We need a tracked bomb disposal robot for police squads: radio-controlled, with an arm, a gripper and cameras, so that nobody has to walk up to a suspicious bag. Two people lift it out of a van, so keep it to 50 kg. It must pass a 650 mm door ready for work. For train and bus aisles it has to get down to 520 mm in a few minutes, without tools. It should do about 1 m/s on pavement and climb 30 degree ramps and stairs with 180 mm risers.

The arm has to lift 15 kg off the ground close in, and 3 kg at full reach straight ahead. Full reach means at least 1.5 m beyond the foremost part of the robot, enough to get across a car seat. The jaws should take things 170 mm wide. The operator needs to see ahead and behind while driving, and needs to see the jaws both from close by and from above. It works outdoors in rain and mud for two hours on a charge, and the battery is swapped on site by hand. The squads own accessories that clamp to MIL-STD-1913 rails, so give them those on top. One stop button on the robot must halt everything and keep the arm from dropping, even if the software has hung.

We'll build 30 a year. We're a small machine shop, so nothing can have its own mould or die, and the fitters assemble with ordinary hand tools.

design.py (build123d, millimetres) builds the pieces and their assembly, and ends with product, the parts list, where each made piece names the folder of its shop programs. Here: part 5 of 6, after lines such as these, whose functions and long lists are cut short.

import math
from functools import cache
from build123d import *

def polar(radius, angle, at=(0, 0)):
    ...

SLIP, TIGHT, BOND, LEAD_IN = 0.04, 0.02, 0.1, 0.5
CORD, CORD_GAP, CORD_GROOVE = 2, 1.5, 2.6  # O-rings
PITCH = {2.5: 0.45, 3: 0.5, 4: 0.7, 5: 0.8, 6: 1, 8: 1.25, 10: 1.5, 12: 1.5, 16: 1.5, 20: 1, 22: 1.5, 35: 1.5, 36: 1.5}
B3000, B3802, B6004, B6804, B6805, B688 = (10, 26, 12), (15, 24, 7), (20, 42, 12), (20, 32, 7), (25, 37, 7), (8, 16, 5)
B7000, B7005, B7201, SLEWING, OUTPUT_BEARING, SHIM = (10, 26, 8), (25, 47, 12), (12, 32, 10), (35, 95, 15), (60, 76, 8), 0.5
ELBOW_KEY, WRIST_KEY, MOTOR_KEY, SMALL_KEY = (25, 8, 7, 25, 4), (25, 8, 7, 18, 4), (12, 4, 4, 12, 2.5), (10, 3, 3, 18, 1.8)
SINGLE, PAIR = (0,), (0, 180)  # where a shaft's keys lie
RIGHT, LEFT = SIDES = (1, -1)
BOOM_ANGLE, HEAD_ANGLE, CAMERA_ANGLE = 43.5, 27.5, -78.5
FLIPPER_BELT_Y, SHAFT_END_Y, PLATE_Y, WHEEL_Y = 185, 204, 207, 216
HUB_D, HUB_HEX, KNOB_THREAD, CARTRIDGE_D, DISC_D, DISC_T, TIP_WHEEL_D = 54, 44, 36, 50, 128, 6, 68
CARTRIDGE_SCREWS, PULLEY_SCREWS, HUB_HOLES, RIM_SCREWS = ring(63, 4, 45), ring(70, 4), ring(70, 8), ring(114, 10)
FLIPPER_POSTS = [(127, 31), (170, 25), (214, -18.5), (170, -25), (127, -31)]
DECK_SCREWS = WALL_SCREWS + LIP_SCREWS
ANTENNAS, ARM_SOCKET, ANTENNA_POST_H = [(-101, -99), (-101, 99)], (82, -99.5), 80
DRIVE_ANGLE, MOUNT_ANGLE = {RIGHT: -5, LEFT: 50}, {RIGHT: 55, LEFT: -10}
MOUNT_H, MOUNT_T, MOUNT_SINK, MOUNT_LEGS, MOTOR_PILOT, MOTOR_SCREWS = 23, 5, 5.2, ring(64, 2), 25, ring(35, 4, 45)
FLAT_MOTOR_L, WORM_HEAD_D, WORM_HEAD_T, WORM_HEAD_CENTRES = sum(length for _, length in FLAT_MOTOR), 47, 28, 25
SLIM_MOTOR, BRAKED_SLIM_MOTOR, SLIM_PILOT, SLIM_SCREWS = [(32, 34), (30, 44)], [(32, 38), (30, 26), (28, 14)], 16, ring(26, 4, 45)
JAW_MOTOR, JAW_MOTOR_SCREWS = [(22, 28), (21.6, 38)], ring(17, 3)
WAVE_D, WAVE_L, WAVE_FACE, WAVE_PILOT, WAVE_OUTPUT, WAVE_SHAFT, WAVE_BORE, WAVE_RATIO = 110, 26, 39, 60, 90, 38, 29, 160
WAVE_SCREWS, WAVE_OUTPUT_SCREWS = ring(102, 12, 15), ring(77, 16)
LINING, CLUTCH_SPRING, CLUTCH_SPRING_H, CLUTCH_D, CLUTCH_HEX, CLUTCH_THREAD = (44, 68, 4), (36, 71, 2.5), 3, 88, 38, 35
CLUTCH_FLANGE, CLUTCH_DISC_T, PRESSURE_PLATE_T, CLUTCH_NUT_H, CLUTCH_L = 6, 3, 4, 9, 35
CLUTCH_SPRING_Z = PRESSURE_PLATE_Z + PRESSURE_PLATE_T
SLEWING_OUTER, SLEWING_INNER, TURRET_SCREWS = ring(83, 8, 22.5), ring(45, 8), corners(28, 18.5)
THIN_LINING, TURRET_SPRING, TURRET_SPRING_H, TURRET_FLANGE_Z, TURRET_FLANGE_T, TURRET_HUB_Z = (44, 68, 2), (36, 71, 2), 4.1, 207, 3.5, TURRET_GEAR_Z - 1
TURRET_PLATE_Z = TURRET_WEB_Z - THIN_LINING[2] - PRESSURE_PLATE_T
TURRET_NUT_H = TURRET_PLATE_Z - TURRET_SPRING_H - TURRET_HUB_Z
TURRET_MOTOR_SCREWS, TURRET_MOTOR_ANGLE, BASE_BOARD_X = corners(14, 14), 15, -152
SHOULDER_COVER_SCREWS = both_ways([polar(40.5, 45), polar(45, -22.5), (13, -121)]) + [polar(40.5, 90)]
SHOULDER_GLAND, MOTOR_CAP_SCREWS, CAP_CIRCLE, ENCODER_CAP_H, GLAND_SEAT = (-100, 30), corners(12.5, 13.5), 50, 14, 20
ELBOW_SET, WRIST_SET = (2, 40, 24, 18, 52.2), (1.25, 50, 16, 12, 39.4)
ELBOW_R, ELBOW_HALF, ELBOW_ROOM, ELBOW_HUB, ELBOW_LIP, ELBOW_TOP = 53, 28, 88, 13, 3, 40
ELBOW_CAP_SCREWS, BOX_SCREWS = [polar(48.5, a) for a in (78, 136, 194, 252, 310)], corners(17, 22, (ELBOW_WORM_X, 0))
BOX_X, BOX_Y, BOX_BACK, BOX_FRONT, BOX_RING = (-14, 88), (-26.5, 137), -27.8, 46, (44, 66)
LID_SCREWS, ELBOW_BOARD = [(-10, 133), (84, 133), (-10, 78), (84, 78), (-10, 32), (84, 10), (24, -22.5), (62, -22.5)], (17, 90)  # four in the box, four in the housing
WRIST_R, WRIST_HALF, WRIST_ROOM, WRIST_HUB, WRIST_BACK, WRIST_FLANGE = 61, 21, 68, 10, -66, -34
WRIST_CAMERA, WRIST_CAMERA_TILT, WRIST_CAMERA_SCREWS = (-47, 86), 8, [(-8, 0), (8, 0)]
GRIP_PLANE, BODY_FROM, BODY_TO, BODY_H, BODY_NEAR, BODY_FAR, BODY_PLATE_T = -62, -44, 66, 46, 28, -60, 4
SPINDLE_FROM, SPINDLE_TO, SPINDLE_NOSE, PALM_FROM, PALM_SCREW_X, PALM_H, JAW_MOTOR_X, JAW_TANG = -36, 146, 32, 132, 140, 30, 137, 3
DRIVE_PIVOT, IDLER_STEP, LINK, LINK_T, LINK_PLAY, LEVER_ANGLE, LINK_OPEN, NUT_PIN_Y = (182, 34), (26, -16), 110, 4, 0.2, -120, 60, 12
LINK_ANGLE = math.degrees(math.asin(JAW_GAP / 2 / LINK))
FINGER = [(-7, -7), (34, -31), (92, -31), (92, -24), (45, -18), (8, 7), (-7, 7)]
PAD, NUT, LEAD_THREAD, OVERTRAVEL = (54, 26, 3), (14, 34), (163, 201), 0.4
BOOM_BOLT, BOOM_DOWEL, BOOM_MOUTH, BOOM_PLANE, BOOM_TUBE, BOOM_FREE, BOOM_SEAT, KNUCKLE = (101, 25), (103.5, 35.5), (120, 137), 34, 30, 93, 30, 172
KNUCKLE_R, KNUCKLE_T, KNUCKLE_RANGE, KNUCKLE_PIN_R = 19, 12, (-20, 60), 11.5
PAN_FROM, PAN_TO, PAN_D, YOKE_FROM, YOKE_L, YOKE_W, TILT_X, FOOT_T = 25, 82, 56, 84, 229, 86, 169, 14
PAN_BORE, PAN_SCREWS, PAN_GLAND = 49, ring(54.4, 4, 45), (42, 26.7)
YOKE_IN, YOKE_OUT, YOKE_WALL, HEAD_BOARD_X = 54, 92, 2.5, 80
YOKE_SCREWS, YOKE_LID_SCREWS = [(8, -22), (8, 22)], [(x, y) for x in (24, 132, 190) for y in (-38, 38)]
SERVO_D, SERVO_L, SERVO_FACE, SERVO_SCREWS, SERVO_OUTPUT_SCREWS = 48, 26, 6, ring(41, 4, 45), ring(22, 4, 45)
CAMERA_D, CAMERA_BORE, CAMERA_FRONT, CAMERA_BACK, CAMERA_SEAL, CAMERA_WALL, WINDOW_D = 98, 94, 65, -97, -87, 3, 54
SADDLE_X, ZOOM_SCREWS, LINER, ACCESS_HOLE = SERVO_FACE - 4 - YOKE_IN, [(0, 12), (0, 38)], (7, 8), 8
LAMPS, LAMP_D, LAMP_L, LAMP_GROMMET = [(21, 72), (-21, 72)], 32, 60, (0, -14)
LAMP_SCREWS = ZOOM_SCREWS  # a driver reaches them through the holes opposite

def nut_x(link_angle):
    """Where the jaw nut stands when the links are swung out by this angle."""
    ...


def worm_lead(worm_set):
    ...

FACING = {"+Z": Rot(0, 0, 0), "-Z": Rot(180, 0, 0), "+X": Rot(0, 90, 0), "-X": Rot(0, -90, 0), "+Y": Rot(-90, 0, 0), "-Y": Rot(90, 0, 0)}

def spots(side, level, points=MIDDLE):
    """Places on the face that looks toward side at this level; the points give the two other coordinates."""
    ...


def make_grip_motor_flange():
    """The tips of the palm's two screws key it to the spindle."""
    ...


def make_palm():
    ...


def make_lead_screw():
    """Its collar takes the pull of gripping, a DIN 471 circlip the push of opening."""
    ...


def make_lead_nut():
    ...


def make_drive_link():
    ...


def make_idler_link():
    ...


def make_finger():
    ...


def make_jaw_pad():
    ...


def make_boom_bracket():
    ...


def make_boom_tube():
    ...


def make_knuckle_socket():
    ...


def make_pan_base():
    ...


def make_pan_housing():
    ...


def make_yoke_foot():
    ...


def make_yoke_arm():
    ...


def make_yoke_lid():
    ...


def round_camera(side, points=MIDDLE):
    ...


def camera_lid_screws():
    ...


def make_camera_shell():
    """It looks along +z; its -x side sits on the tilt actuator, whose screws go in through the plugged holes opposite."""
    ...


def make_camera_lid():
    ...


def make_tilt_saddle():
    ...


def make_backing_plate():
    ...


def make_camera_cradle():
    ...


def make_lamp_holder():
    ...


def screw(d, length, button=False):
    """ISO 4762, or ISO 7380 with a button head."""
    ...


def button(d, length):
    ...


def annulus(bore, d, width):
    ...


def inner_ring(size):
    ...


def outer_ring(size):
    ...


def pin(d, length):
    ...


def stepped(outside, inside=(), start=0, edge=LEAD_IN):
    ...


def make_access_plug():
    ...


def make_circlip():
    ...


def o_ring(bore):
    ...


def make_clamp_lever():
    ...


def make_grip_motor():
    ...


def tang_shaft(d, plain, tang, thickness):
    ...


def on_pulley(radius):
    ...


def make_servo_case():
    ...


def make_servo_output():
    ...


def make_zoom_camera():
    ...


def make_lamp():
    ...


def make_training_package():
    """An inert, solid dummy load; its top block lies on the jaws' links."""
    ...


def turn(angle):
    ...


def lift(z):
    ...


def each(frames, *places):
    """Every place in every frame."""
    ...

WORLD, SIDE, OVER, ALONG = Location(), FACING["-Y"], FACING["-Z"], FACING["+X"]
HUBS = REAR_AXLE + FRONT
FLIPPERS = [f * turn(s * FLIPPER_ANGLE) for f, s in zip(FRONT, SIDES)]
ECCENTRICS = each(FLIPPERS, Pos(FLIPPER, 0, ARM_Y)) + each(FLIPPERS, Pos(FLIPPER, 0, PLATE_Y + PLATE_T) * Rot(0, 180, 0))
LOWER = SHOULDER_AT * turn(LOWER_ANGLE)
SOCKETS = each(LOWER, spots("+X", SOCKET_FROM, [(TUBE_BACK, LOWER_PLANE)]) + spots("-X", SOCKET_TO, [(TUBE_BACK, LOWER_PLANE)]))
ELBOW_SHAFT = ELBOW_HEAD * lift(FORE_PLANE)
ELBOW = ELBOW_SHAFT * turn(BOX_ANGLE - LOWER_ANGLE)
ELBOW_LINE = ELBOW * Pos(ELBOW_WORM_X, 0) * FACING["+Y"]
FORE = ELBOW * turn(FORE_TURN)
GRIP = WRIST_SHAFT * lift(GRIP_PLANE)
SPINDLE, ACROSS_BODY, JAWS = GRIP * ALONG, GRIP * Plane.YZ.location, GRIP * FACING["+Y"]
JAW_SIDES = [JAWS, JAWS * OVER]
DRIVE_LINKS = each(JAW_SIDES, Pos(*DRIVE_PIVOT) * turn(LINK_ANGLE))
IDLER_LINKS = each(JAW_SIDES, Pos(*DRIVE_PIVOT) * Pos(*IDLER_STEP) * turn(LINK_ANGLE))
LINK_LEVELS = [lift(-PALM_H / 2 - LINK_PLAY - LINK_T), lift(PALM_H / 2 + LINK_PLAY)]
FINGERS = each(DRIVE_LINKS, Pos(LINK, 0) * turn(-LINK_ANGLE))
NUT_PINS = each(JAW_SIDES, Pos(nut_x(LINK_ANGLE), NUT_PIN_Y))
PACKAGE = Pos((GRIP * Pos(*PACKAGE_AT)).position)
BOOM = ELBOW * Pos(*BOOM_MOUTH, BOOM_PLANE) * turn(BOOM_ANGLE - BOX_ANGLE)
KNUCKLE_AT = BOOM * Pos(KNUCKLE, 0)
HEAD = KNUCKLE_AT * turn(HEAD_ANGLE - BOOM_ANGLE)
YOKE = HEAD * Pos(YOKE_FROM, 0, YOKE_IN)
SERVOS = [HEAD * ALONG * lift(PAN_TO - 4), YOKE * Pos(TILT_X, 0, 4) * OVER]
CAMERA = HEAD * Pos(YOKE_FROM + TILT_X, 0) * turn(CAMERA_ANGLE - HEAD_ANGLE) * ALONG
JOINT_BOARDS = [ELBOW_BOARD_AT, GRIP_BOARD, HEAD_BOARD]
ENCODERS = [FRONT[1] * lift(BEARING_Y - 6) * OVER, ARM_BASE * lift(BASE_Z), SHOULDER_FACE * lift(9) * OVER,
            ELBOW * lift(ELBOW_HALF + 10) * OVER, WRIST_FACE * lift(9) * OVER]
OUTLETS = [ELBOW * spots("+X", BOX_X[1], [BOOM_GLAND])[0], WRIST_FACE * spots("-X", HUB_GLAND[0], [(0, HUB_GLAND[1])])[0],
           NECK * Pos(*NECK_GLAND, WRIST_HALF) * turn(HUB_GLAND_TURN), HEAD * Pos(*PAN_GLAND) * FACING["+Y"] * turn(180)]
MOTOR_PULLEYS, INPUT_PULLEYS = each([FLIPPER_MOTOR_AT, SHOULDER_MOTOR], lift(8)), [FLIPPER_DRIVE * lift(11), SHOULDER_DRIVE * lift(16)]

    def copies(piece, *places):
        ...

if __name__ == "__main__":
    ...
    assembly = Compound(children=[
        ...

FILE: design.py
        SPINDLE * lift(SPINDLE_FROM) * stepped([(12.4, 26)], [(5.2, 10), (0, 26)]),  # Slip ring rotor
        SPINDLE * lift(BODY_FROM - BODY_PLATE_T) * pin(5.1, 21.9),  # Slip ring stator
        SPINDLE * lift(JAW_MOTOR_X) * make_grip_motor(),  # Grip motor
        SPINDLE * lift(JAW_MOTOR_X) * tang_shaft(6, 0.2, 5.4, JAW_TANG),  # Grip motor shaft
        SPINDLE * lift(JAW_MOTOR_X) * make_grip_motor_flange(),  # Grip motor flange
        *copies(screw(2.5, 8), SPINDLE, spots("+Z", JAW_MOTOR_X + 3.3, JAW_MOTOR_SCREWS)),  # Grip motor screw
        JAWS * make_palm(),  # Palm
        *copies(button(4, 8), JAW_SIDES, Pos(PALM_SCREW_X, 0, 18.5)),  # Palm screw
        SPINDLE * make_lead_screw(),  # Lead screw
        SPINDLE * lift(SPINDLE_TO) * inner_ring(B3000),  # Thrust bearing inner
        SPINDLE * lift(SPINDLE_TO) * outer_ring(B3000),  # Thrust bearing outer
        SPINDLE * lift(SPINDLE_TO + B3000[2] + 0.05) * make_circlip(),  # Circlip
        JAWS * Pos(nut_x(LINK_ANGLE), 0) * make_lead_nut(),  # Lead nut
        *copies(pin(5, 40), NUT_PINS, lift(-20)),  # Nut pin
        *copies(make_drive_link(), DRIVE_LINKS, LINK_LEVELS),  # Drive link
        *copies(make_idler_link(), IDLER_LINKS, LINK_LEVELS),  # Idler link
        *copies(pin(6, 40), DRIVE_LINKS + IDLER_LINKS, spots("+Z", -20, [(0, 0), (LINK, 0)])),  # Link pin
        *copies(make_finger(), FINGERS),  # Finger
        *copies(make_jaw_pad(), FINGERS, spots("-Y", FINGER[1][1], [(FINGER[2][0] - 3 - PAD[0] / 2, 0)])),  # Jaw pad
        PACKAGE * make_training_package(),  # Training package

        BOOM * make_boom_bracket(),  # Boom bracket
        ELBOW * Pos(*BOOM_BOLT, BOOM_PLANE + 6) * button(8, 25),  # Boom bolt
        *copies(pin(4, 16), [ELBOW * Pos(*BOOM_DOWEL, ELBOW_HALF - 8), HEAD * Pos(-KNUCKLE_PIN_R, 0, -KNUCKLE_T)]),  # Dowel
        BOOM * ALONG * lift(-BOOM_SEAT) * make_boom_tube(),  # Boom tube
        KNUCKLE_AT * ALONG * make_knuckle_socket(),  # Knuckle socket
        KNUCKLE_AT * lift(KNUCKLE_T) * make_clamp_lever(),  # Clamp lever
        HEAD * ALONG * make_pan_base(),  # Pan base
        HEAD * ALONG * make_pan_housing(),  # Pan housing
        *copies(button(3, 8), HEAD * ALONG, spots("-Z", PAN_FROM - 3, PAN_SCREWS)),  # Pan housing screw
        *copies(make_servo_case(), SERVOS),  # Servo case
        *copies(make_servo_output(), [SERVOS[0], SERVOS[1] * turn(HEAD_ANGLE - CAMERA_ANGLE)]),  # Servo output
        *copies(button(3, 8), SERVOS, spots("+Z", 3, SERVO_SCREWS)),  # Servo screw
        *copies(screw(3, 16), [SERVOS[0], SERVOS[1] * turn(HEAD_ANGLE - CAMERA_ANGLE)], spots("+Z", SERVO_FACE + 10, SERVO_OUTPUT_SCREWS)),  # Servo output screw
        HEAD * Pos(YOKE_FROM, 0) * make_yoke_foot(),  # Yoke foot
        YOKE * make_yoke_arm(),  # Yoke arm
        *copies(screw(5, 12), YOKE, spots("+Z", 4, YOKE_SCREWS)),  # Yoke screw
        YOKE * Pos(7.5, 0, 6 - YOKE_IN) * annulus(LINER[0], LINER[1] - SLIP, YOKE_IN),  # Yoke grommet
        YOKE * lift(YOKE_OUT - YOKE_IN) * make_yoke_lid(),  # Yoke lid
        *copies(button(3, 8), YOKE, spots("+Z", YOKE_OUT - YOKE_IN + 2, YOKE_LID_SCREWS)),  # Yoke lid screw
        CAMERA * make_tilt_saddle(),  # Tilt saddle
        CAMERA * make_camera_shell(),  # Camera shell
        CAMERA * make_backing_plate(),  # Backing plate
        *copies(make_access_plug(), each(CAMERA, round_camera("+X", SERVO_OUTPUT_SCREWS)) + each(ELBOW, spots("+Y", BOX_Y[1], BOX_SCREWS))),  # Access plug
        CAMERA * spots("+X", SADDLE_X)[0] * annulus(LINER[0], LINER[1] - SLIP, 11),  # Camera grommet
        CAMERA * lift(CAMERA_FRONT - CAMERA_WALL - 2) * stepped([(WINDOW_D, 2)]),  # Camera window
        CAMERA * make_zoom_camera(),  # Zoom camera
        CAMERA * make_camera_cradle(),  # Camera cradle
        *copies(button(4, 25), CAMERA, round_camera("-Y", ZOOM_SCREWS)),  # Zoom camera screw
        CAMERA * make_lamp_holder(),  # Lamp holder
        *copies(button(3, 8), CAMERA, spots("-Y", CAMERA_BORE / 2 - 0.08, LAMP_SCREWS)),  # Lamp holder screw
        *copies(make_lamp(), CAMERA, spots("+Z", CAMERA_FRONT - LAMP_L, LAMPS)),  # Lamp
        CAMERA * make_camera_lid(),  # Camera lid
        CAMERA * lift(CAMERA_SEAL) * o_ring(CAMERA_BORE - 2 * CORD),  # Camera lid seal
        *copies(button(3, 8), CAMERA, camera_lid_screws()),  # Camera lid screw
    ])

    # ============================================================ Pieces
    def way(frame, side="+Z"):
        return [round(v, 5) for v in (frame * FACING[side] * lift(1)).position - frame.position]

    def point(frame, *at):
        return [round(v, 3) for v in (frame * Pos(*at or (0, 0, 0))).position]

    def made(material, finish, names):
        return {name: {"folder": name.lower().replace(" ", "_"), "material": material, "finish": finish} for name in names.split(", ")}

    def standard(what, names, finish="stainless steel"):
        return {name: {"bought": what, "finish": finish} for name in names.split(", ")}

    def locked(what, *more):
        """The compound also seals the threads that pass through a wall."""
        return standard(what + " with thread lock", *more)

    def bought(what, finish, material, grams):
        return {name: {"bought": what, "finish": finish, "material": material, "grams": g} for name, g in grams.items()}

    def threads(places, d, depth, male=False, pitch=None):
        return [{"male": male, "d": d, "pitch": pitch or PITCH[d], "from": point(q), "to": point(q, 0, 0, -depth)} for q in places]

    ALUMINIUM, HARD_ALUMINIUM, SHEET, ACETAL = "aluminium 6061-T6", "aluminium 7075-T6", "aluminium 5052-H32", "acetal (POM)"
    STEEL, STAINLESS, PLATED = "alloy steel 42CrMo4", "stainless steel 303", "zinc steel"
    BLACK, OLIVE, PLASTIC, CREAM, RUBBER = "#1d1e20 black anodised", "#2f3a28 paint", "#1b1c1e plastic", "#cfc79a plastic", "black rubber"
    pieces = {
        **made(SHEET, OLIVE, "Hull pan, Deck"), **made(ALUMINIUM, OLIVE, "Right wall, Left wall"),
        **made(ALUMINIUM, BLACK, "Accessory rail, Battery cover, Electronics tray, Antenna post, Rear cartridge, Front cartridge, Motor mount, Frame post, "
               "Wheel disc, Wheel knob, Flipper post, Flipper plate, Tip wheel, Tip cap, Flipper drive plate, Arm base, Base floor, "
               "Turret, Shoulder housing, Shoulder cover, Motor cap, Shoulder encoder cap, Wrist encoder cap, Shoulder bracket, Encoder tube, Gear case, Gear case cap, "
               "Tube socket, Lower tube, Elbow head, Elbow housing, Elbow cap, Thrust sleeve, Elbow box, Elbow lid, Outer tube, Collar, Inner tube, "
               "Wrist neck, Wrist housing, Wrist cap, Gripper body, Seal plate, End plate, Grip motor flange, Palm, Finger, Boom bracket, "
               "Knuckle socket, Pan base, Pan housing, Yoke foot, Yoke arm, Yoke lid, Tilt saddle, Camera shell, Camera lid, Lamp holder"),
        **made(ALUMINIUM, "aluminium", "Boom tube, Turret stop, Bearing spacer, Backing plate, Camera cradle, Axle spacer, Clutch spacer, Magnet hub, Tube nose"),
        **made(HARD_ALUMINIUM, BLACK, "Rear hub, Front hub, Track frame, Side plate, Flipper arm, Tip pulley, Rail clamp, Camera bracket, Wrist shaft, Spindle, Drive link, Idler link, "
               "Slip clutch, Eccentric bush, Output hub, Turret hub"),
        **made(STEEL, "blackened steel", "Axle gear, Pinion, Turret gear, Input shaft, Elbow shaft, Elbow worm, Wrist worm, Roll gear, Roll pinion"),
        **made(STAINLESS, "stainless steel", "Rear axle, Spacer ring, Hub spacer, Hub sleeve, Seal sleeve, Tip axle, Tip spacer, Turret nut"), **made("stainless steel 420", "stainless steel", "Lead screw"),
        **made("stainless steel 304", "stainless steel", "Handle, Clutch disc, Pressure plate"), **made("hardened shaft steel", "steel", "Flipper shaft"),
        **made("phosphor bronze", "bronze", "Lead nut"), **made("PA6", PLASTIC, "Wheel rim"),
        **made(ACETAL, "#c9c5ac plastic", "Track pulley, Flipper pulley"), **made(ACETAL, PLASTIC, "Lower skid, Upper skid, Flipper bush, Slide bush"),
        **made("ASA", PLASTIC, "Battery well, Board cover"), **made("ASA", "#2f3a28 plastic", "Right hand guard, Left hand guard"),
        **made("rubber EPDM", RUBBER, "Deck gasket, Lid gasket, Tip tyre, Jaw pad"), **made("foam", "black foam", "Battery pad, Cover gasket"),
        **made("FR4", "green plastic", "Power board, Drive board, Joint board"),

        **locked("ISO7380 M3x8", "Floor screw, Tip cap screw, Motor cap screw, Bearing cap screw, Pan housing screw, Servo screw, Yoke lid screw, Camera lid screw, Lamp holder screw"),
        **locked("ISO7380 M3x10", "Shoulder cover screw, Gear case screw, Body screw, Roll motor screw"), **locked("ISO7380 M4x10", "Motor screw"), **locked("ISO7380 M5x10", "Tip screw"),
        **locked("ISO7380 M4x8", "Rail screw, Tray screw, Side plate screw, Wrist camera screw, Palm screw"),
        **locked("ISO7380 M3x6", "Arm socket screw"), **locked("ISO7380 M4x6", "Blanking screw, Retaining screw"), **locked("ISO7380 M4x20", "Clutch flange screw"),
        **locked("ISO7380 M4x12", "Deck screw, Rim screw, Roof screw, Neck screw"), **locked("ISO7380 M5x12", "Pulley screw, Handle screw"),
        **locked("ISO7380 M5x16", "Post screw"), **locked("ISO7380 M8x16", "End screw"), **locked("ISO7380 M8x25", "Boom bolt"),
        **locked("ISO4762 M2.5x6", "Encoder screw"), **locked("ISO4762 M2.5x8", "Grip motor screw"), **locked("ISO4762 M3x6", "Board screw, Module screw"),
        **locked("ISO4762 M3x16", "Encoder cap screw, Servo output screw"), **locked("ISO4762 M3x35", "Wrist motor screw"), **locked("ISO4762 M4x16", "Box screw"),
        **locked("ISO4762 M3x20", "Lid screw"), **locked("ISO4762 M5x10", "Wrist flange screw"), **locked("ISO4762 M5x12", "Cartridge screw, Yoke screw"),
        **locked("ISO4762 M5x16", "Neck clamp screw, Mount screw"), **locked("ISO4762 M6x20", "Drive plate screw"), **locked("ISO4762 M8x55", "Frame bolt"),
        **locked("ISO4762 M4x18 12.9", "Slewing screw", PLATED), **locked("ISO4762 M4x25 12.9", "Turret stop screw", PLATED), **locked("ISO4762 M4x35 12.9", "Reducer screw", PLATED),
        **locked("ISO4762 M5x30 12.9", "Spline screw", PLATED), **locked("ISO4762 M6x16 12.9", "Socket screw", PLATED), **locked("ISO4762 M6x20 12.9", "Arm clamp screw, Joint flange screw", PLATED),
        **locked("ISO4762 M6x25 12.9", "Turret screw, Bracket screw", PLATED), **locked("ISO4762 M8x16 12.9", "Cup screw", PLATED), **locked("ISO4762 M6x35 12.9", "Turret hub screw", PLATED),
        **locked("ISO4026 M4x6", "Pulley set screw", PLATED), **locked("ISO4026 M3x5", "Eccentric set screw"),
        **standard("ISO7380 M4x8 with nylon patch", "Well screw"), **standard("ISO7089 M8", "Frame washer"), **standard("ISO7089 M5", "Tip washer"),
        **locked("ISO4762 M3x8", "Dump resistor screw"), **locked("ISO4762 M3x10", "Gripper board screw"),
        **standard("ISO7380 M4x25 with nylon patch, self-sealing", "Zoom camera screw"),
        **standard("ISO4762 M3x35 with nylon patch", "Board cover screw"), **standard("ISO4762 M4x50 with nylon patch", "Guard screw"),
        **standard("ISO7380 M4x16 with nylon patch", "Skid screw"), **standard("ISO4762 M5x16 with nylon patch", "Rail clamp screw"), **standard("ISO4762 M5x20 with nylon patch", "Collar screw"),
        **standard("ISO2338 4x8", "Bush pin"), **standard("ISO2338 5x40", "Nut pin"), **standard("ISO2338 6x40", "Link pin"), **standard("ISO2338 6x55", "Cross pin"),
        **standard("ORING 76x2", "Motor cap seal", RUBBER), **standard("ORING 90x2", "Camera lid seal", RUBBER),
        **standard("ORING 37x2", "Slide bush seal", RUBBER), **standard("ORING 33x2", "Tube nose seal", RUBBER),
        **standard("ISO4032 M12x1.5", "Antenna nut"), **standard("STANDOFF M3x6", "Standoff"), **standard("GLAND M12", "Cable gland, Thin cable gland, Link cable gland", "nickel"),
        **standard("BEARING 6004", "Axle bearing inner, Axle bearing outer"), **standard("BEARING 6804 2RS", "Hub bearing inner, Hub bearing outer"),
        **standard("BEARING 688 2RS stainless", "Tip bearing inner, Tip bearing outer"), **standard("BEARING 6805", "Thin bearing inner, Thin bearing outer"),

        **bought("angular contact ball bearing 7005, 25 x 47 x 12", "steel", "steel", {"Elbow bearing inner": 28, "Elbow bearing outer": 46}),
        **bought("angular contact ball bearing 7201, 12 x 32 x 10", "steel", "steel", {"Worm bearing inner": 12, "Worm bearing outer": 24}),
        **bought("angular contact ball bearing 7000, 10 x 26 x 8", "steel", "steel", {"Small bearing inner": 6, "Small bearing outer": 13}),
        **bought("double row angular contact ball bearing 3000 2RS, 10 x 26 x 12", "steel", "steel", {"Thrust bearing inner": 8, "Thrust bearing outer": 16}),
        **bought("double row angular contact ball bearing 3802 2RS, 15 x 24 x 7", "steel", "steel", {"Input bearing inner": 4, "Input bearing outer": 6}),
        **bought("sealed crossed roller bearing 60 x 76 x 8", "steel", "steel", {"Output bearing inner": 35, "Output bearing outer": 55}),
        **bought("crossed roller bearing RU66, 35 x 95 x 15", "steel", "steel", {"Slewing bearing inner": 250, "Slewing bearing outer": 370}),
        **bought("throated worm wheel CuAl10Ni, module 2, 40 teeth, for a worm of 24, bored and keyed", "bronze", "aluminium bronze", {"Elbow wheel": 500}),
        **bought("throated worm wheel CuAl10Ni, module 1.25, 50 teeth, for a worm of 16, bored and keyed", "bronze", "aluminium bronze", {"Wrist wheel": 270}),
        **bought("precision shim 25 x 31, 0.3 to 0.7 thick to suit", "steel", "steel", {"Elbow shim": 1}), **bought("shim DIN 988 19 x 26, 0.3 to 0.7 thick to suit", "steel", "steel", {"Worm shim": 1}),
        **bought("organic friction lining 44 x 68 x 4", "#4a3f35 plastic", "phenolic", {"Clutch lining": 16}), **bought("disc spring DIN 2093 B 71", "blackened steel", "spring steel", {"Clutch spring": 58}),
        **bought("organic friction lining 44 x 68 x 2", "#4a3f35 plastic", "phenolic", {"Turret lining": 8}), **bought("disc spring DIN 2093 C 71", "blackened steel", "spring steel", {"Turret spring": 46}),
        **bought("aluminium-housed resistor 3.3 ohm 50 W", "#b8963c paint", "aluminium", {"Dump resistor": 32}), **bought("insulating spacer 3.2 x 6 x 4", "white plastic", "PA6", {"Board spacer": 0.1}),
        **bought("shaft seal 25 x 42 x 7", RUBBER, "rubber NBR", {"Axle seal": 11}), **bought("shaft seal 55 x 68 x 7", RUBBER, "rubber NBR", {"Turret seal": 17}),
        **bought("shaft seal 32 x 47 x 7", RUBBER, "rubber NBR", {"Elbow seal": 12}), **bought("shaft seal 28 x 35 x 4", RUBBER, "rubber NBR", {"Wrist seal": 3}),
        **bought("shaft seal 24 x 32 x 4", RUBBER, "rubber NBR", {"Hub seal": 3}), **bought("parallel key DIN 6885 6 x 6 x 16", "steel", "steel", {"Axle key": 4}),
        **bought("parallel key DIN 6885 B 6 x 6 x 18", "steel", "steel", {"Flipper key": 5}), **bought("parallel key DIN 6885 6 x 6 x 32", "steel", "steel", {"Clutch key": 9}),
        **bought("parallel key DIN 6885 8 x 7 x 25", "steel", "steel", {"Elbow key": 10}), **bought("parallel key DIN 6885 8 x 7 x 18", "steel", "steel", {"Wrist key": 7}),
        **bought("parallel key DIN 6885 4 x 4 x 8", "steel", "steel", {"Roll key": 1}), **bought("parallel key DIN 6885-3 5 x 3 x 14", "steel", "steel", {"Input key": 1.5}),
        **bought("large washer ISO 7093, 8.4 x 24 x 2", "stainless steel", "stainless steel", {"End washer": 6}), **bought("hardened dowel pin ISO 8734, 4 x 16", "stainless steel", "stainless steel 420", {"Dowel": 1.6}),
        **bought("circlip DIN 471, 10 x 1", "blackened steel", "spring steel", {"Circlip": 0.4}), **bought("thread-locking pellet 3 x 3", "white plastic", "PA6", {"Locking pellet": 0.03}),
        **bought("blind self-clinching nut M5", "stainless steel", "stainless steel", {"Blind nut": 2}), **bought("keyed battery plug XT60, 30 A", "#f0c419 plastic", "PA6", {"Battery plug": 5}),
        **bought("sleeve grommet 7 x 8 x 54", RUBBER, "silicone", {"Yoke grommet": 0.8}), **bought("sleeve grommet 7 x 8 x 11", RUBBER, "silicone", {"Camera grommet": 0.2}),
        **bought("self-locking shaft nut M20 x 1", "steel", "steel", {"Lock nut": 19}), **bought("panel nut M22 x 1.5", PLASTIC, "PA6", {"Panel nut": 2}),
        **bought("knurled thumb screw M5 x 30", "stainless steel", "stainless steel", {"Thumb screw": 18}),
        **bought("knob with a dog-point stud M8", PLASTIC, "PA6", {"Key knob": 24}), **bought("clamping lever with a stud M8 x 23", "stainless steel", "stainless steel", {"Clamp lever": 80}),
        **bought("self-locking shaft nut M35 x 1.5", "steel", "steel", {"Clutch nut": 62}), **bought("blind self-clinching nut M4", "stainless steel", "stainless steel", {"Lip nut": 1.5}),
        **bought("sealing grommet for a cable of 3 in a hole of 10", RUBBER, "rubber EPDM", {"Grommet": 1}), **bought("membrane vent M12 x 1.5", PLASTIC, "PA6", {"Vent": 3}),
        **bought("split grommet for a cable of 7 in a hole of 18", RUBBER, "rubber EPDM", {"Split grommet": 2}), **bought("gland nut M12 x 1.5", "nickel", "brass", {"Gland nut": 2}),
        **bought("cable gland M12 x 1.5, its seal for two cables of 3", "nickel", "brass", {"Twin cable gland": 14}), **bought("cable gland M16 x 1.5", "nickel", "brass", {"Large cable gland": 24}),
        **bought("hook-and-loop cable strap, 18 wide", "black fabric", "webbing", {"Cable strap": 4}), **bought("sealing plug for a hole of 8", RUBBER, "rubber EPDM", {"Access plug": 0.5}),
        **bought("knobbly tyre 200 x 72 with a foam insert", RUBBER, "rubber", {"Tyre": 420}),
        **bought("toothed track belt T10-1530, 40 wide, antistatic, with a guide rib and 35 welded cleats", CREAM, "TPU", {"Track": 530}),
        **bought("toothed track belt T10-830, 20 wide, antistatic, with a notched guide rib and 19 welded cleats", CREAM, "TPU", {"Flipper belt": 135}),
        **bought("toothed belt 295-5M, 9 wide", RUBBER, "rubber CR", {"Timing belt": 10}), **bought("toothed belt 315-5M, 9 wide", RUBBER, "rubber CR", {"Long timing belt": 11}),
        **bought("timing pulley 5M, 24 teeth", "aluminium", "aluminium", {"Motor pulley": 30}), **bought("timing pulley 5M, 36 teeth", "aluminium", "aluminium", {"Input pulley": 70, "Hollow pulley": 38}),
        **bought("hollow strain wave reducer SHG-25-160-2UH-LW", "blackened steel", "steel", {"Reducer housing": 800, "Reducer output": 600, "Reducer input": 200}),
        **bought("strain wave gear set CSG-32-160-2A", "steel", "steel", {"Circular spline": 450, "Flexspline": 75, "Wave generator": 365}),
        **bought("geared DC motor 24 V 200 W, planetary 35:1, with holding brake, encoder and suppression", "steel", "steel", {"Drive motor": 1020, "Drive motor shaft": 30}),
        **bought("geared flat brushless motor 24 V 80 W, planetary 6:1, with holding brake and Hall sensors", "steel", "steel", {"Flipper motor": 540, "Flipper motor shaft": 30}),
        **bought("geared DC motor 24 V 40 W, planetary 10:1 and self-locking worm head 40:1, with encoder and suppression", "steel", "steel", {"Turret motor": 470, "Turret motor shaft": 30}),
        **bought("geared flat brushless motor 24 V 80 W, two-stage planetary 12.5:1, with holding brake and Hall sensors", "steel", "steel", {"Shoulder motor": 595, "Shoulder motor shaft": 30}),
        **bought("geared flat brushless motor 24 V 80 W, two-stage planetary 45:1, with holding brake and Hall sensors", "steel", "steel", {"Elbow motor": 610, "Elbow motor shaft": 13}),
        **bought("geared DC motor 24 V 50 W, planetary 24:1, with encoder and suppression", "steel", "steel", {"Wrist motor": 270, "Wrist motor shaft": 8}),
        **bought("geared DC motor 24 V 25 W, planetary 480:1, keyed shaft of 10, with holding brake, encoder and suppression", "steel", "steel", {"Roll motor": 280, "Roll motor shaft": 20}),
        **bought("geared DC motor 24 V 20 W, planetary 84:1, with encoder and suppression", "steel", "steel", {"Grip motor": 130, "Grip motor shaft": 3}),
        **bought("hollow servo actuator 24 V 8 W, DC motor, 100:1, with motor encoder and absolute output encoder", BLACK, "aluminium", {"Servo case": 150, "Servo output": 35}),
        **bought("capsule slip ring, 8 ways, 2 A", PLASTIC, "PA6", {"Slip ring rotor": 6, "Slip ring stator": 2}),
        **bought("absolute magnetic ring encoder 5 V, PWM output", "green plastic", "FR4", {"Joint encoder": 6}),
        **bought("absolute on-axis magnetic encoder 5 V, PWM output", BLACK, "aluminium", {"Roll encoder": 2}),
        **bought("encoder magnet ring 20 x 28 x 3", "dark grey plastic", "ferrite", {"Magnet ring": 4}), **bought("encoder magnet 6 x 2.5", "dark grey plastic", "ferrite", {"Roll magnet": 0.4}),
        **bought("lithium-ion battery 24 V 20 Ah with protection board, fuse and thermistor", "#24446e plastic", "ABS", {"Battery": 2250}),
        **bought("embedded computer 12 V 8 W with CAN and inclinometer", "aluminium", "aluminium", {"Computer": 170}),
        **bought("spread-spectrum radio modem 12 V 4 W", "aluminium", "aluminium", {"Command radio": 120}),
        **bought("video transmitter 12 V 6 W with four inputs", "aluminium", "aluminium", {"Video transmitter": 110}),
        **bought("sealed colour camera 12 V 2 W with lamps, M22", BLACK, "aluminium", {"Driving camera": 45}),
        **bought("sealed bullet camera 12 V 2 W with lamps", BLACK, "aluminium", {"Wrist camera": 80}),
        **bought("zoom camera block 12 V 4 W", PLASTIC, "ABS", {"Zoom camera": 230}), **bought("sealed LED lamp 24 V 2 W", BLACK, "aluminium", {"Lamp": 50}),
        **bought("glass window 54 x 2", "clear", "glass", {"Camera window": 11}),
        **bought("emergency stop button, 22 mm, latching, 24 V 5 A", "red plastic", "PA6", {"Stop button": 30}), **bought("sealed key switch, 22 mm, 24 V 5 A", PLASTIC, "PA6", {"Main switch": 30}),
        **bought("whip antenna with a coaxial stud M10", PLASTIC, "PA6", {"Antenna": 55}),
        **bought("keyed round socket, shell 14, 19 poles of 7.5 A, screw coupling", "#3f78a8 paint", "aluminium", {"Arm socket": 25}),
        **bought("keyed round plug, shell 14, 19 poles of 7.5 A, with boot", "#3d362b paint", "aluminium", {"Arm plug": 45}),
        **bought("inert training package", "#2b2826 plastic", "PVC", {"Training package": 900}),
    }
    pieces["Training package"]["prop"] = pieces["Circlip"]["flexible"] = True
    motor_threads = threads(spots("+Z", 0, MOTOR_SCREWS), 4, 8)
    slim_threads = threads(spots("+Z", 0, SLIM_SCREWS), 3, 8)
    hub_thread = threads([lift(WHEEL_Y + DISC_T - 0.5)], KNOB_THREAD, 13)
    for name, listed in {
        "Drive motor": motor_threads, "Flipper motor": motor_threads, "Elbow motor": motor_threads, "Wrist motor": slim_threads, "Roll motor": slim_threads,
        "Shoulder motor": motor_threads + threads(spots("-Z", -FLAT_MOTOR_L, MOTOR_CAP_SCREWS), 3, 8),
        "Turret motor": threads(spots("-Z", -WORM_HEAD_T, TURRET_MOTOR_SCREWS), 4, 9), "Grip motor": threads(spots("+Z", 0, JAW_MOTOR_SCREWS), 2.5, 8),
        "Reducer output": threads(spots("-Z", -WAVE_FACE, WAVE_OUTPUT_SCREWS), 4, 8), "Slewing bearing inner": threads(spots("-Z", 0, SLEWING_INNER), 4, SLEWING[2]),
        "Slip clutch": threads([lift(CLUTCH_L)], CLUTCH_THREAD, CLUTCH_L - CLUTCH_SPRING_Z - 1, True), "Clutch nut": threads([OVER], CLUTCH_THREAD, CLUTCH_NUT_H),
        "Turret hub": threads([lift(TURRET_HUB_Z) * OVER], CLUTCH_THREAD, TURRET_PLATE_Z - 2 - TURRET_HUB_Z, True), "Turret nut": threads([OVER], CLUTCH_THREAD, TURRET_NUT_H),
        "Twin cable gland": threads([WORLD], 12, 8, True), "Large cable gland": threads([WORLD], 16, 8, True), "Gland nut": threads([OVER], 12, 2.8),
        "Servo case": threads(spots("+Z", 0, SERVO_SCREWS), 3, 8), "Servo output": threads(spots("+Z", SERVO_FACE, SERVO_OUTPUT_SCREWS), 3, 8),
        "Zoom camera": threads(spots("-Y", -28, ZOOM_SCREWS), 4, 8), "Wrist camera": threads(spots("-X", -WRIST_HALF, [(y, z) for z, y in WRIST_CAMERA_SCREWS]), 4, 8),
        "Lock nut": threads([OVER], 20, 6), "Panel nut": threads([OVER], 22, 4), "Arm plug": threads([lift(24)], 22, 12),
        "Arm socket": threads([lift(24)], 22, 12, True), "Driving camera": threads([WORLD], 22, 16, True),
        "Stop button": threads([WORLD], 22, 12, True), "Antenna": threads([WORLD], 10, 10, True), "Vent": threads([WORLD], 12, 6, True),
        "Thumb screw": threads([WORLD], 5, 30, True), "Key knob": threads([WORLD], 8, 6, True), "Clamp lever": threads([WORLD], 8, 23, True),
        "Antenna post": threads([lift(-3)], 12, 14, True) + threads([lift(ANTENNA_POST_H)], 10, 13),
        "Lead screw": threads([lift(LEAD_THREAD[1])], 10, LEAD_THREAD[1] - LEAD_THREAD[0], True), "Lead nut": threads(spots("+X", NUT[0] / 2), 10, NUT[0]),
        "Main switch": threads([WORLD], 22, 12, True), "Blind nut": threads([lift(-1.4) * OVER], 5, 7.1), "Lip nut": threads([lift(-1.4) * OVER], 4, 7.1),
        "Motor pulley": threads(on_pulley(18), 4, 18 - MOTOR_KEY[0] / 2), "Hollow pulley": threads(on_pulley(27), 4, 27 - WAVE_SHAFT / 2),
        "Input pulley": threads(on_pulley(27), 4, 27 - B3802[0] / 2),
        "Wheel knob": threads([lift(-3)], KNOB_THREAD, 8, True), "Rear hub": hub_thread, "Front hub": hub_thread,
    }.items():
        pieces[name]["threads"] = listed

    # ============================================================ Order of assembly; each step also says which body its copies ride on, and their joins
    # Covers, caps and flanges that have no gasket are bedded in liquid sealant, which isn't listed as a join
    bodies, joins = {"hull": []}, []

    def one(name, *numbers):
        return [f"{name}-{k}" for k in numbers or [1]]

    def lot(name, count, batch=1):
        return one(name, *range(count * (batch - 1) + 1, count * batch + 1))

    def put(body, what, comes=None, travel=60, press=None, glue=None, weld=None, clamp=None, **more):
        """A unit's parts go in at one step: body and what are then lists of the same length."""
        what = one(what) if isinstance(what, str) else what
        for name, on in zip(what, [body] * len(what) if isinstance(body, str) else body):
            bodies.setdefault(on, []).append(name)
        for kind, others in (("press", press), ("glue", glue), ("weld", weld), ("clamp", clamp)):
            joins.extend([name, other, kind] for name, other in zip(what, others if isinstance(others, list) else [others] * len(what)) if other)
        return {"put": what, **({"from": comes, "travel": travel} if comes else {}), **more}

    def group(name, steps, comes=None, travel=60, **more):
        return [{"group": name, "steps": steps}, {"put": ["@" + name], **({"from": comes, "travel": travel} if comes else {}), **more}]

    def bearing(name, k, turning, shaft, fixed, housing, comes, travel=40):
        return put([turning, fixed], one(name + " inner", k) + one(name + " outer", k), comes, travel, press=[shaft, housing])

    def motor(name, fixed, turning, k=1, comes=None, travel=60, **more):
        return put([fixed, turning], one(name, k) + one(name + " shaft", k), comes, travel, **more)

    def keys(body, name, shaft, k=1):
        return [put(body, [copy], way(shaft * turn(a), "+X"), 30) for copy, a in zip(lot(name, 2, k), PAIR)]

    def encoder(k, body):
        return [put(body, one("Joint encoder", k), way(ENCODERS[k - 1]), 25), put(body, lot("Encoder screw", 2, k), way(ENCODERS[k - 1]), 25)]

    def joint_board(k, body, screws):
        return [put(body, one("Joint board", k), way(JOINT_BOARDS[k - 1]), 40), put(body, screws, way(JOINT_BOARDS[k - 1]), 40)]

    UP, DOWN, AHEAD, BACK, NEAR, FAR = (way(WORLD, side) for side in ("+Z", "-Z", "+X", "-X", "-Y", "+Y"))
    HANDS = {1: ("right", NEAR, FAR), 2: ("left", FAR, NEAR)}

    def rear_axle(k):
        hand, out, _ = HANDS[k]
        axle = hand + " rear axle"

        def inboard(mm):
            return [[0, -out[1] * mm, 0], [55, 0, 20], [0, 0, 110]]
        return [put("hull", one("Rear cartridge", k), out), put("hull", lot("Cartridge screw", 4, k), out, 70),
                put([axle, "hull"], one("Axle bearing inner", k) + one("Axle bearing outer", k), press=[f"Rear axle-{k}", f"Rear cartridge-{k}"], path=inboard(16)),
                put(axle, one("Axle spacer", k), out), bearing("Axle bearing", 4 + k, axle, f"Rear axle-{k}", "hull", f"Rear cartridge-{k}", out),
                put(axle, one("Rear axle", k), out, 100), put("hull", one("Axle seal", k), out, press=f"Rear cartridge-{k}"),
                put(axle, one("Spacer ring", k), path=inboard(25)), put(axle, one("Axle key", k), path=[[20, 0, -1.5 * out[1]], [0, 0, 100]]),
                put(axle, one("Axle gear", k), path=inboard(25)), put(axle, one("End washer", k), path=inboard(5)), put(axle, one("End screw", k), path=inboard(25))]

    def drive(k):
        hand, out, inward = HANDS[k]
        x, z = polar(10, DRIVE_ANGLE[SIDES[k - 1]])
        return [*group(hand + " drive", [put("hull", one("Motor mount", k)), motor("Drive motor", "hull", hand + " drive shaft", k, inward),
                                         put("hull", lot("Motor screw", 4, k), out), put(hand + " drive shaft", one("Pinion", k), out, glue=f"Drive motor shaft-{k}")],
                       path=[[x, 0, z], [0, 0, 130]]),
                put("hull", lot("Mount screw", 2, k), out)]

    def front_cartridge(k, more=()):
        hand, out, _ = HANDS[k]
        return [*group(hand + " front cartridge", [put("hull", one("Front cartridge", k)),
                                                   bearing("Axle bearing", 2 + k, "flippers", None, "hull", f"Front cartridge-{k}", out), *more], out, 110),
                put("hull", lot("Cartridge screw", 4, 2 + k), out, 100)]

    def tip_bush(k, body, comes, axle):
        return [*group(f"eccentric {k}", [put("flippers", one("Eccentric bush", k)), bearing("Tip bearing", k, body, axle, "flippers", f"Eccentric bush-{k}", way(ECCENTRICS[k - 1]))], comes),
                put("flippers", one("Eccentric set screw", k), way(ECCENTRICS[k - 1], "-Y"))]

    def running_gear(k):
        hand, out, inward = HANDS[k]
        rear, front, tip, idler = hand + " rear axle", hand + " front hub", hand + " tip roller", hand + " tip wheel"
        return [
            put("flippers", one("Seal sleeve", k), out, 90, glue="Flipper shaft-1"), put("hull", one("Axle seal", 2 + k), out, 90, press=f"Front cartridge-{k}"),
            *keys("flippers", "Flipper key", FLIPPERS[k - 1], k),
            *group(hand + " flipper arm", [put("flippers", one("Flipper arm", k), clamp="Flipper shaft-1"), put("flippers", lot("Flipper post", len(FLIPPER_POSTS), k), out),
                                           put("flippers", lot("Post screw", len(FLIPPER_POSTS), k), inward), *tip_bush(k, tip, inward, f"Tip axle-{k}")], out, 90),
            put("flippers", one("Arm clamp screw", k), way(FLIPPERS[k - 1], "-X")), put("flippers", one("Hub sleeve", k), out, 80),
            put("hull", one("Right hand guard", k) + one("Left hand guard", k), out, 110), put("hull", lot("Guard screw", 4, k), out, 120),
            put(rear, one("Axle key", 2 + k), path=[[20, 0, -1.5 * out[1]], [0, 0, 100]]),
            # Both belts are endless and ribbed: they are laid round their loose pulleys, and slide on together with them
            *group(hand + " belts", [
                put(front, one("Front hub", k)), bearing("Hub bearing", k, "flippers", None, front, f"Front hub-{k}", inward),
                put(front, one("Hub seal", k), inward, press=f"Front hub-{k}"), put("flippers", one("Hub spacer", k), out, 70),
                *[bearing("Hub bearing", n + k, "flippers", None, front, f"Front hub-{k}", out) for n in (2, 4)],
                put(front, one("Track pulley", 2 + k), inward), put(front, lot("Pulley screw", 4, 2 + k), inward),
                put(front, one("Flipper pulley", k), out), put(front, lot("Pulley screw", 4, 4 + k), out),
                *group(hand + " rear hub", [put(rear, one("Rear hub", k)), put(rear, one("Track pulley", k), inward), put(rear, lot("Pulley screw", 4, k), inward)], out),
                put("hull", one("Track", k), in_place="wound"),
                *group(tip, [put(tip, one("Tip axle", k)), put(tip, one("Tip pulley", k), out, press=f"Tip axle-{k}")], out),
                put("flippers", one("Flipper belt", k), in_place="wound")], out, 90),
            put("flippers", one("End washer", 4 + k), out), put("flippers", one("End screw", 4 + k), out),
            put(rear, one("End washer", 2 + k), out), put(rear, one("End screw", 2 + k), out),
            put("hull", lot("Frame post", 2, k), out, 110),
            *group(hand + " track frame", [put("hull", one("Side plate", k)), put("hull", one("Handle", k), out), put("hull", lot("Handle screw", 2, k), inward),
                                           put("hull", one("Track frame", k), inward), put("hull", lot("Side plate screw", 4, k), out),
                                           put("hull", one("Lower skid", k), DOWN), put("hull", one("Upper skid", k), UP), put("hull", lot("Skid screw", 5, k), out)], out, 90),
            put("hull", lot("Frame washer", 2, k), out, 130), put("hull", lot("Frame bolt", 2, k), out, 130),
            *group(hand + " flipper plate", [put("flippers", one("Flipper plate", k)), put("flippers", one("Flipper bush", k), inward, press=f"Flipper plate-{k}"),
                                             *tip_bush(2 + k, tip, out, f"Tip axle-{k}")], out),
            put("flippers", lot("Post screw", len(FLIPPER_POSTS), 2 + k), out), put(tip, one("Tip spacer", 2 * k - 1), out),
            *group(idler, [put(idler, one("Tip wheel", k)), put(idler, one("Tip tyre", k), inward, glue=f"Tip wheel-{k}"),
                           bearing("Tip bearing", 4 + k, tip, f"Tip axle-{k}", idler, f"Tip wheel-{k}", inward), put(tip, one("Tip spacer", 2 * k), out),
                           bearing("Tip bearing", 6 + k, tip, f"Tip axle-{k}", idler, f"Tip wheel-{k}", out)], out),
            put(tip, one("Tip washer", k), out), put(tip, one("Tip screw", k), out), put(idler, one("Tip cap", k), out), put(idler, lot("Tip cap screw", 3, k), out)]

    def wheel(k):
        hand, out, inward = HANDS[2 - k % 2]
        body = hand + (" rear axle" if k < 3 else " front hub")
        return [*group(f"wheel {k}", [put(body, one("Wheel rim", k)), put(body, one("Tyre", k), inward, 90, glue=f"Wheel rim-{k}"),
                                      put(body, one("Wheel disc", k), inward), put(body, lot("Rim screw", len(RIM_SCREWS), k), out, 90)], out),
                *group(f"knob {k}", [put(body, one("Wheel knob", k)), put(body, one("Locking pellet", k), way(HUBS[k - 1], "+X"), press=f"Wheel knob-{k}")], out, 100)]

    def pulley(name, k, body, shaft, comes):
        return group(body + " pulley", [put(body, [name], press=shaft), put(body, one("Pulley set screw", k), way((MOTOR_PULLEYS + INPUT_PULLEYS)[k - 1], "+Y"))], comes)

    def outlet(k, body):
        return put(body, one("Link cable gland", k), way(OUTLETS[k - 1]), 15)

    def jaw(k):
        hand, top, under = ("left", "right")[k - 1], way(JAW_SIDES[k - 1]), way(JAW_SIDES[k - 1], "-Z")
        drive_link, idler, finger = hand + " drive link", hand + " idler link", hand + " jaw"
        for kind, first in (("Drive link", 2 * k - 1), ("Idler link", 2 * k + 3)):
            joins.extend([a, b, "press"] for a in one("Link pin", first, first + 1) for b in lot(kind, 2, k))
        return [put(drive_link, one("Link pin", 2 * k - 1), top), put(idler, one("Link pin", 2 * k + 3), top),
                put(drive_link, one("Drive link", 2 * k - 1), under), put(idler, one("Idler link", 2 * k - 1), under),
                put(drive_link, one("Link pin", 2 * k), top), put(idler, one("Link pin", 2 * k + 4), top),
                *group(finger, [put(finger, one("Finger", k)), put(finger, one("Jaw pad", k), way(JAW_SIDES[k - 1], "-Y"), glue=f"Finger-{k}")], top),
                put(drive_link, one("Drive link", 2 * k), top), put(idler, one("Idler link", 2 * k), top)]

    def socket_screws(k):
        return [put("lower arm", lot("Socket screw", 2, pair), path=[[20 * v for v in way(SOCKETS[k - 1])], [60 * v for v in way(SOCKETS[k - 1], side)]])
                for pair, side in ((2 * k - 1, "+Y"), (2 * k, "-Y"))]

    UP_ARM, DOWN_ARM, UP_BOX, DOWN_BOX = way(LOWER, "+X"), way(LOWER, "-X"), way(ELBOW, "+Y"), way(ELBOW, "-Y")
    OUT, IN, TIPWARD, REARWARD = way(FORE, "+X"), way(FORE, "-X"), way(GRIP, "+X"), way(GRIP, "-X")
    UP_BOOM, UP_HEAD, DOWN_HEAD = way(BOOM, "+X"), way(HEAD, "+X"), way(HEAD, "-X")
    CAMERA_REAR, CAMERA_TOP, CAMERA_UNDER = (way(CAMERA, side) for side in ("-Z", "+Y", "-Y"))
    OUT_OF_JAWS = way(GRIP * turn(40), "+X")
    order = [
        put("hull", "Hull pan"), put("hull", lot("Lip nut", 6), DOWN, press="Hull pan-1"),
        put("hull", "Right wall", NEAR, weld="Hull pan-1"), put("hull", "Left wall", FAR, weld="Hull pan-1"),  # TIG fillet welds
        *[put("hull", what, path=[[0, -25, 0], [-40, 0, 0], [0, 0, 60]]) for what in ("Dump resistor", lot("Dump resistor screw", 2))],
        put("hull", one("Driving camera", 2) + one("Stop button") + one("Main switch"), BACK),
        put("hull", one("Panel nut", 2, 3, 4), path=[[70, 0, 0], [0, 0, 90]]),
        *rear_axle(1), *rear_axle(2), *drive(1), *drive(2), *front_cartridge(1),
        *group("flipper drive", [
            put("hull", "Flipper drive plate"), put(["hull", "flippers", "flipper input"], ["Reducer housing-1", "Reducer output-1", "Reducer input-1"], FAR, 90),
            put("hull", lot("Reducer screw", 12), FAR), put("flippers", "Clutch spacer", FAR),
            *group("clutch", [put("flippers", "Slip clutch"), put("flippers", "Clutch lining", FAR), put("flippers", "Clutch disc", FAR)], FAR),
            put("flippers", lot("Clutch flange screw", 16), FAR), put("flippers", one("Clutch lining", 2), FAR),
            put("flippers", "Pressure plate", FAR), put("flippers", "Clutch spring", FAR), put("flippers", "Clutch nut", FAR),
            motor("Flipper motor", "hull", "flipper motor shaft", 1, FAR, 120), put("hull", lot("Motor screw", 4, 3), NEAR),
            *pulley("Motor pulley-1", 1, "flipper motor shaft", "Flipper motor shaft-1", NEAR), *pulley("Hollow pulley-1", 3, "flipper input", "Reducer input-1", NEAR),
            # Both timing belts are endless: hooked over the flanged pulley, then run onto the plain one
            put("hull", "Long timing belt", in_place="wound")], path=[[0, 10, 0], [-56, 0, 14], [0, 0, 140]]),
        put("hull", lot("Drive plate screw", 4), NEAR),
        *group("flipper shaft", [put("flippers", "Flipper shaft"), put("flippers", "Magnet ring", FAR, 120, glue="Flipper shaft-1"), *keys("flippers", "Clutch key", FLIPPERS[0])], FAR, 420),
        put("hull", "Driving camera", AHEAD), put("hull", "Panel nut", path=[[-15, 0, 0], [0, 40, 0], [-60, 0, 45], [0, 0, 60]]),
        *front_cartridge(2, encoder(1, "hull")), *running_gear(1), *running_gear(2),
        *group("electronics", [put("hull", "Electronics tray"), put("hull", lot("Drive board", 2) + one("Power board") + one("Computer") + one("Command radio") + one("Video transmitter"), UP),
                               put("hull", lot("Board screw", 12) + lot("Module screw", 6), UP)], UP, 110),
        put("hull", lot("Tray screw", 4), DOWN, 90), put("hull", "Deck gasket", UP),
        *group("deck", [put("hull", "Deck"), put("hull", lot("Blind nut", 4), DOWN, press="Deck-1"), put("hull", "Cover gasket", UP, glue="Deck-1"),
                        put("hull", "Split grommet", UP, press="Deck-1"), put("hull", lot("Antenna post", 2) + one("Arm socket"), UP),
                        put("hull", lot("Antenna nut", 2), DOWN), put("hull", lot("Arm socket screw", 4), UP)], UP),
        put("hull", lot("Deck screw", len(DECK_SCREWS)), UP),
        put("hull", lot("Accessory rail", 2), UP), put("hull", lot("Rail screw", 10), UP), put("hull", "Battery well", UP, 110), put("hull", lot("Well screw", 4), UP),
        put("hull", "Battery", UP, 110), put("hull", "Battery plug", BACK, press="Battery-1"),  # its sprung contacts hold it
        *group("battery cover", [put("hull", "Battery cover"), put("hull", "Battery pad", DOWN, glue="Battery cover-1")], UP),
        put("hull", lot("Thumb screw", 4), UP),

        *group("arm base", [
            put("hull", "Arm base"), put(["turret", "hull"], one("Slewing bearing inner") + one("Slewing bearing outer"), DOWN), put("hull", "Turret seal", UP, press="Arm base-1"),
            *group("turret drive", [motor("Turret motor", "hull", "turret motor shaft"), put("turret motor shaft", one("Pinion", 3), DOWN, glue="Turret motor shaft-1")], DOWN),
            put("hull", lot("Slewing screw", 6), DOWN), put("hull", lot("Roof screw", 4) + lot("Cable gland", 2), UP),
            put("hull", one("Cable gland", 3) + one("Thin cable gland") + one("Large cable gland"), NEAR),
            *group("turret", [put("turret", "Shoulder housing"), put("turret", "Turret", DOWN), put("turret", lot("Turret screw", 4), DOWN),
                              put("turret", lot("Blanking screw", 2), NEAR), put("turret", one("Cable gland", 4), BACK)], UP),
            put("hull", "Turret stop", DOWN), put("hull", lot("Turret stop screw", 2), DOWN),
            *group("turret clutch", [put("turret", "Turret hub"), put("turret", "Turret lining", DOWN), put("turret", "Turret gear", DOWN), put("turret", one("Turret lining", 2), DOWN),
                                     put("turret", one("Pressure plate", 2), DOWN), put("turret", "Turret spring", DOWN), put("turret", "Turret nut", DOWN)], DOWN),
            put("turret", lot("Turret hub screw", 4), DOWN, 70), put("turret", one("Magnet ring", 2), DOWN, glue="Turret hub-1"),
            *group("base floor", [put("hull", "Base floor"), put("hull", lot("Standoff", 4), DOWN, press="Base floor-1"), put("hull", one("Drive board", 3), UP),
                                  put("hull", lot("Board screw", 4, 4), UP), *encoder(2, "hull")], DOWN),
            put("hull", lot("Floor screw", 4), DOWN)], UP, 100),
        put("hull", lot("Rail clamp", 2), path=[[0, -4, 0], [0, 0, 100]]), put("hull", lot("Rail clamp", 2, 2), path=[[0, 4, 0], [0, 0, 100]]),
        put("hull", lot("Rail clamp screw", 2), NEAR, 160), put("hull", lot("Rail clamp screw", 2, 2), FAR, 160), put("hull", "Arm plug", UP),
        bearing("Input bearing", 1, "shoulder input", "Input shaft-1", "turret", "Shoulder housing-1", FAR), put("turret", lot("Retaining screw", 2), FAR),
        *group("wave generator", [put("shoulder input", "Input shaft"), put("shoulder input", "Input key", AHEAD), put("shoulder input", "Wave generator", FAR, glue="Input shaft-1")], FAR),
        *pulley("Input pulley-1", 4, "shoulder input", "Input shaft-1", NEAR),
        *group("shoulder drive", [put("turret", one("Motor mount", 3)), motor("Shoulder motor", "turret", "shoulder motor shaft", 1, NEAR), put("turret", lot("Motor screw", 4, 4), FAR),
                                  *pulley("Motor pulley-2", 2, "shoulder motor shaft", "Shoulder motor shaft-1", FAR)], NEAR, 70),
        put("turret", "Timing belt", in_place="wound"), put("turret", lot("Mount screw", 2, 3), FAR),
        *group("shoulder gear", [
            put("turret", "Gear case"), bearing("Output bearing", 1, "lower arm", "Output hub-1", "turret", "Gear case-1", FAR),
            put("turret", "Gear case cap", FAR), put("turret", lot("Gear case screw", 8), FAR), put("lower arm", "Output hub", NEAR),
            put("lower arm", "Flexspline", NEAR), put("lower arm", lot("Cup screw", 8), NEAR, 70), put("turret", "Circular spline", NEAR)], FAR),
        put("turret", lot("Spline screw", 16), FAR, 80), put("lower arm", "Shoulder bracket", FAR, 80), put("lower arm", lot("Bracket screw", 8), FAR),
        put("turret", "Shoulder cover", NEAR), put("turret", lot("Shoulder cover screw", len(SHOULDER_COVER_SCREWS)), NEAR),
        *group("encoder tube", [put("lower arm", "Encoder tube", glue="Output hub-1"), put("lower arm", "Magnet hub", NEAR, glue="Encoder tube-1"),
                                put("lower arm", one("Magnet ring", 3), NEAR, glue="Magnet hub-1")], NEAR, 150),
        *group("motor cap", [put("turret", "Motor cap"), put("turret", "Motor cap seal", FAR)], NEAR), put("turret", lot("Motor cap screw", 4), NEAR),
        *group("shoulder encoder", [put("turret", "Shoulder encoder cap"), *encoder(3, "turret"), put("turret", "Twin cable gland", NEAR)], NEAR), put("turret", lot("Encoder cap screw", 8), NEAR),
        *group("lower tube", [put("lower arm", "Lower tube"), put("lower arm", "Tube socket", DOWN_ARM, 90, glue="Lower tube-1"),
                              put("lower arm", one("Tube socket", 2), UP_ARM, 90, glue="Lower tube-1"),
                              put("lower arm", lot("Cross pin", 2), NEAR, 70, press=lot("Tube socket", 2))], UP_ARM),
        *socket_screws(1), put("lower arm", "Elbow head", UP_ARM), *socket_screws(2),

        *group("elbow", [
            put("forearm", "Elbow housing"), put("forearm", "Dowel", NEAR, press="Elbow housing-1"),
            bearing("Worm bearing", 1, "elbow worm", None, "forearm", "Elbow housing-1", UP_BOX, 100),
            *group("elbow shaft", [put("forearm", "Elbow cap"), bearing("Elbow bearing", 2, "lower arm", "Elbow shaft-1", "forearm", "Elbow cap-1", FAR),
                                   put("forearm", "Elbow seal", FAR, press="Elbow cap-1"), put("lower arm", "Elbow shaft", FAR, 80), put("lower arm", one("Elbow shim", 2), NEAR),
                                   *[put("lower arm", [copy], path=[[4.5 * v for v in way(ELBOW_SHAFT * turn(a), "+X")], [0, -60, 0]]) for copy, a in zip(lot("Elbow key", 2), PAIR)],
                                   put("lower arm", "Elbow wheel", NEAR), put("lower arm", "Elbow shim", NEAR)], FAR, 80),
            put("forearm", lot("Bearing cap screw", 5), FAR), bearing("Elbow bearing", 1, "lower arm", "Elbow shaft-1", "forearm", "Elbow housing-1", NEAR),
            put("lower arm", "Lock nut", NEAR), put("lower arm", one("Magnet ring", 4), NEAR, glue="Lock nut-1"),
            *group("elbow worm", [put("elbow worm", "Elbow worm"), bearing("Worm bearing", 2, "elbow worm", "Elbow worm-1", "forearm", "Elbow housing-1", UP_BOX)],
                   UP_BOX, 100, lead=worm_lead(ELBOW_SET), at=point(ELBOW_LINE)),
            put("forearm", "Thrust sleeve", UP_BOX),
            *group("elbow drive", [put("forearm", "Elbow box"), motor("Elbow motor", "forearm", "elbow worm", path=[[2.5 * v for v in UP_BOX], [70 * v for v in NEAR]]),
                                   put("forearm", lot("Motor screw", 4, 5), DOWN_BOX)], UP_BOX),
            put("forearm", lot("Box screw", 4), UP_BOX, 120), put("forearm", lot("Access plug", 4, 2), UP_BOX, press="Elbow box-1"),
            put("forearm", "Outer tube", OUT, glue="Elbow housing-1"), put("forearm", one("Cross pin", 3), NEAR, 70, press="Elbow housing-1"),
            put("forearm", one("Cable gland", 5, 6) + one("Thin cable gland", 2), way(ELBOW, "-X")),
            *group("elbow lid", [put("forearm", "Elbow lid"), put("forearm", "Lid gasket", FAR, glue="Elbow lid-1"), put("forearm", "Vent", NEAR),
                                 outlet(1, "forearm"), *encoder(4, "forearm"), *joint_board(1, "forearm", lot("Board screw", 4, 5))], NEAR),
            put("forearm", lot("Lid screw", len(LID_SCREWS)), NEAR)], NEAR),
        put("lower arm", lot("Joint flange screw", 8), FAR), put("lower arm", "Cable strap", in_place="wound"),
        *group("inner tube", [put("extension", "Inner tube"), put("extension", "Slide bush", IN, press="Inner tube-1"), put("extension", "Bush pin", NEAR, press="Inner tube-1"),
                              put("extension", "Slide bush seal", IN), put("extension", "Tube nose", OUT, glue="Inner tube-1"), put("extension", "Tube nose seal", OUT)], OUT, 120),
        put("forearm", "Collar", OUT, 520, clamp="Outer tube-1"), put("forearm", lot("Collar screw", 2) + one("Key knob"), NEAR),  # the screws clamp, the knob only keys and stops the tube

        *group("wrist", [
            put("extension", "Wrist housing"), put("extension", "Worm shim", IN, 110), bearing("Small bearing", 1, "wrist worm", None, "extension", "Wrist housing-1", IN, 110),
            bearing("Thin bearing", 1, "wrist", "Wrist shaft-1", "extension", "Wrist housing-1", FAR, 60),
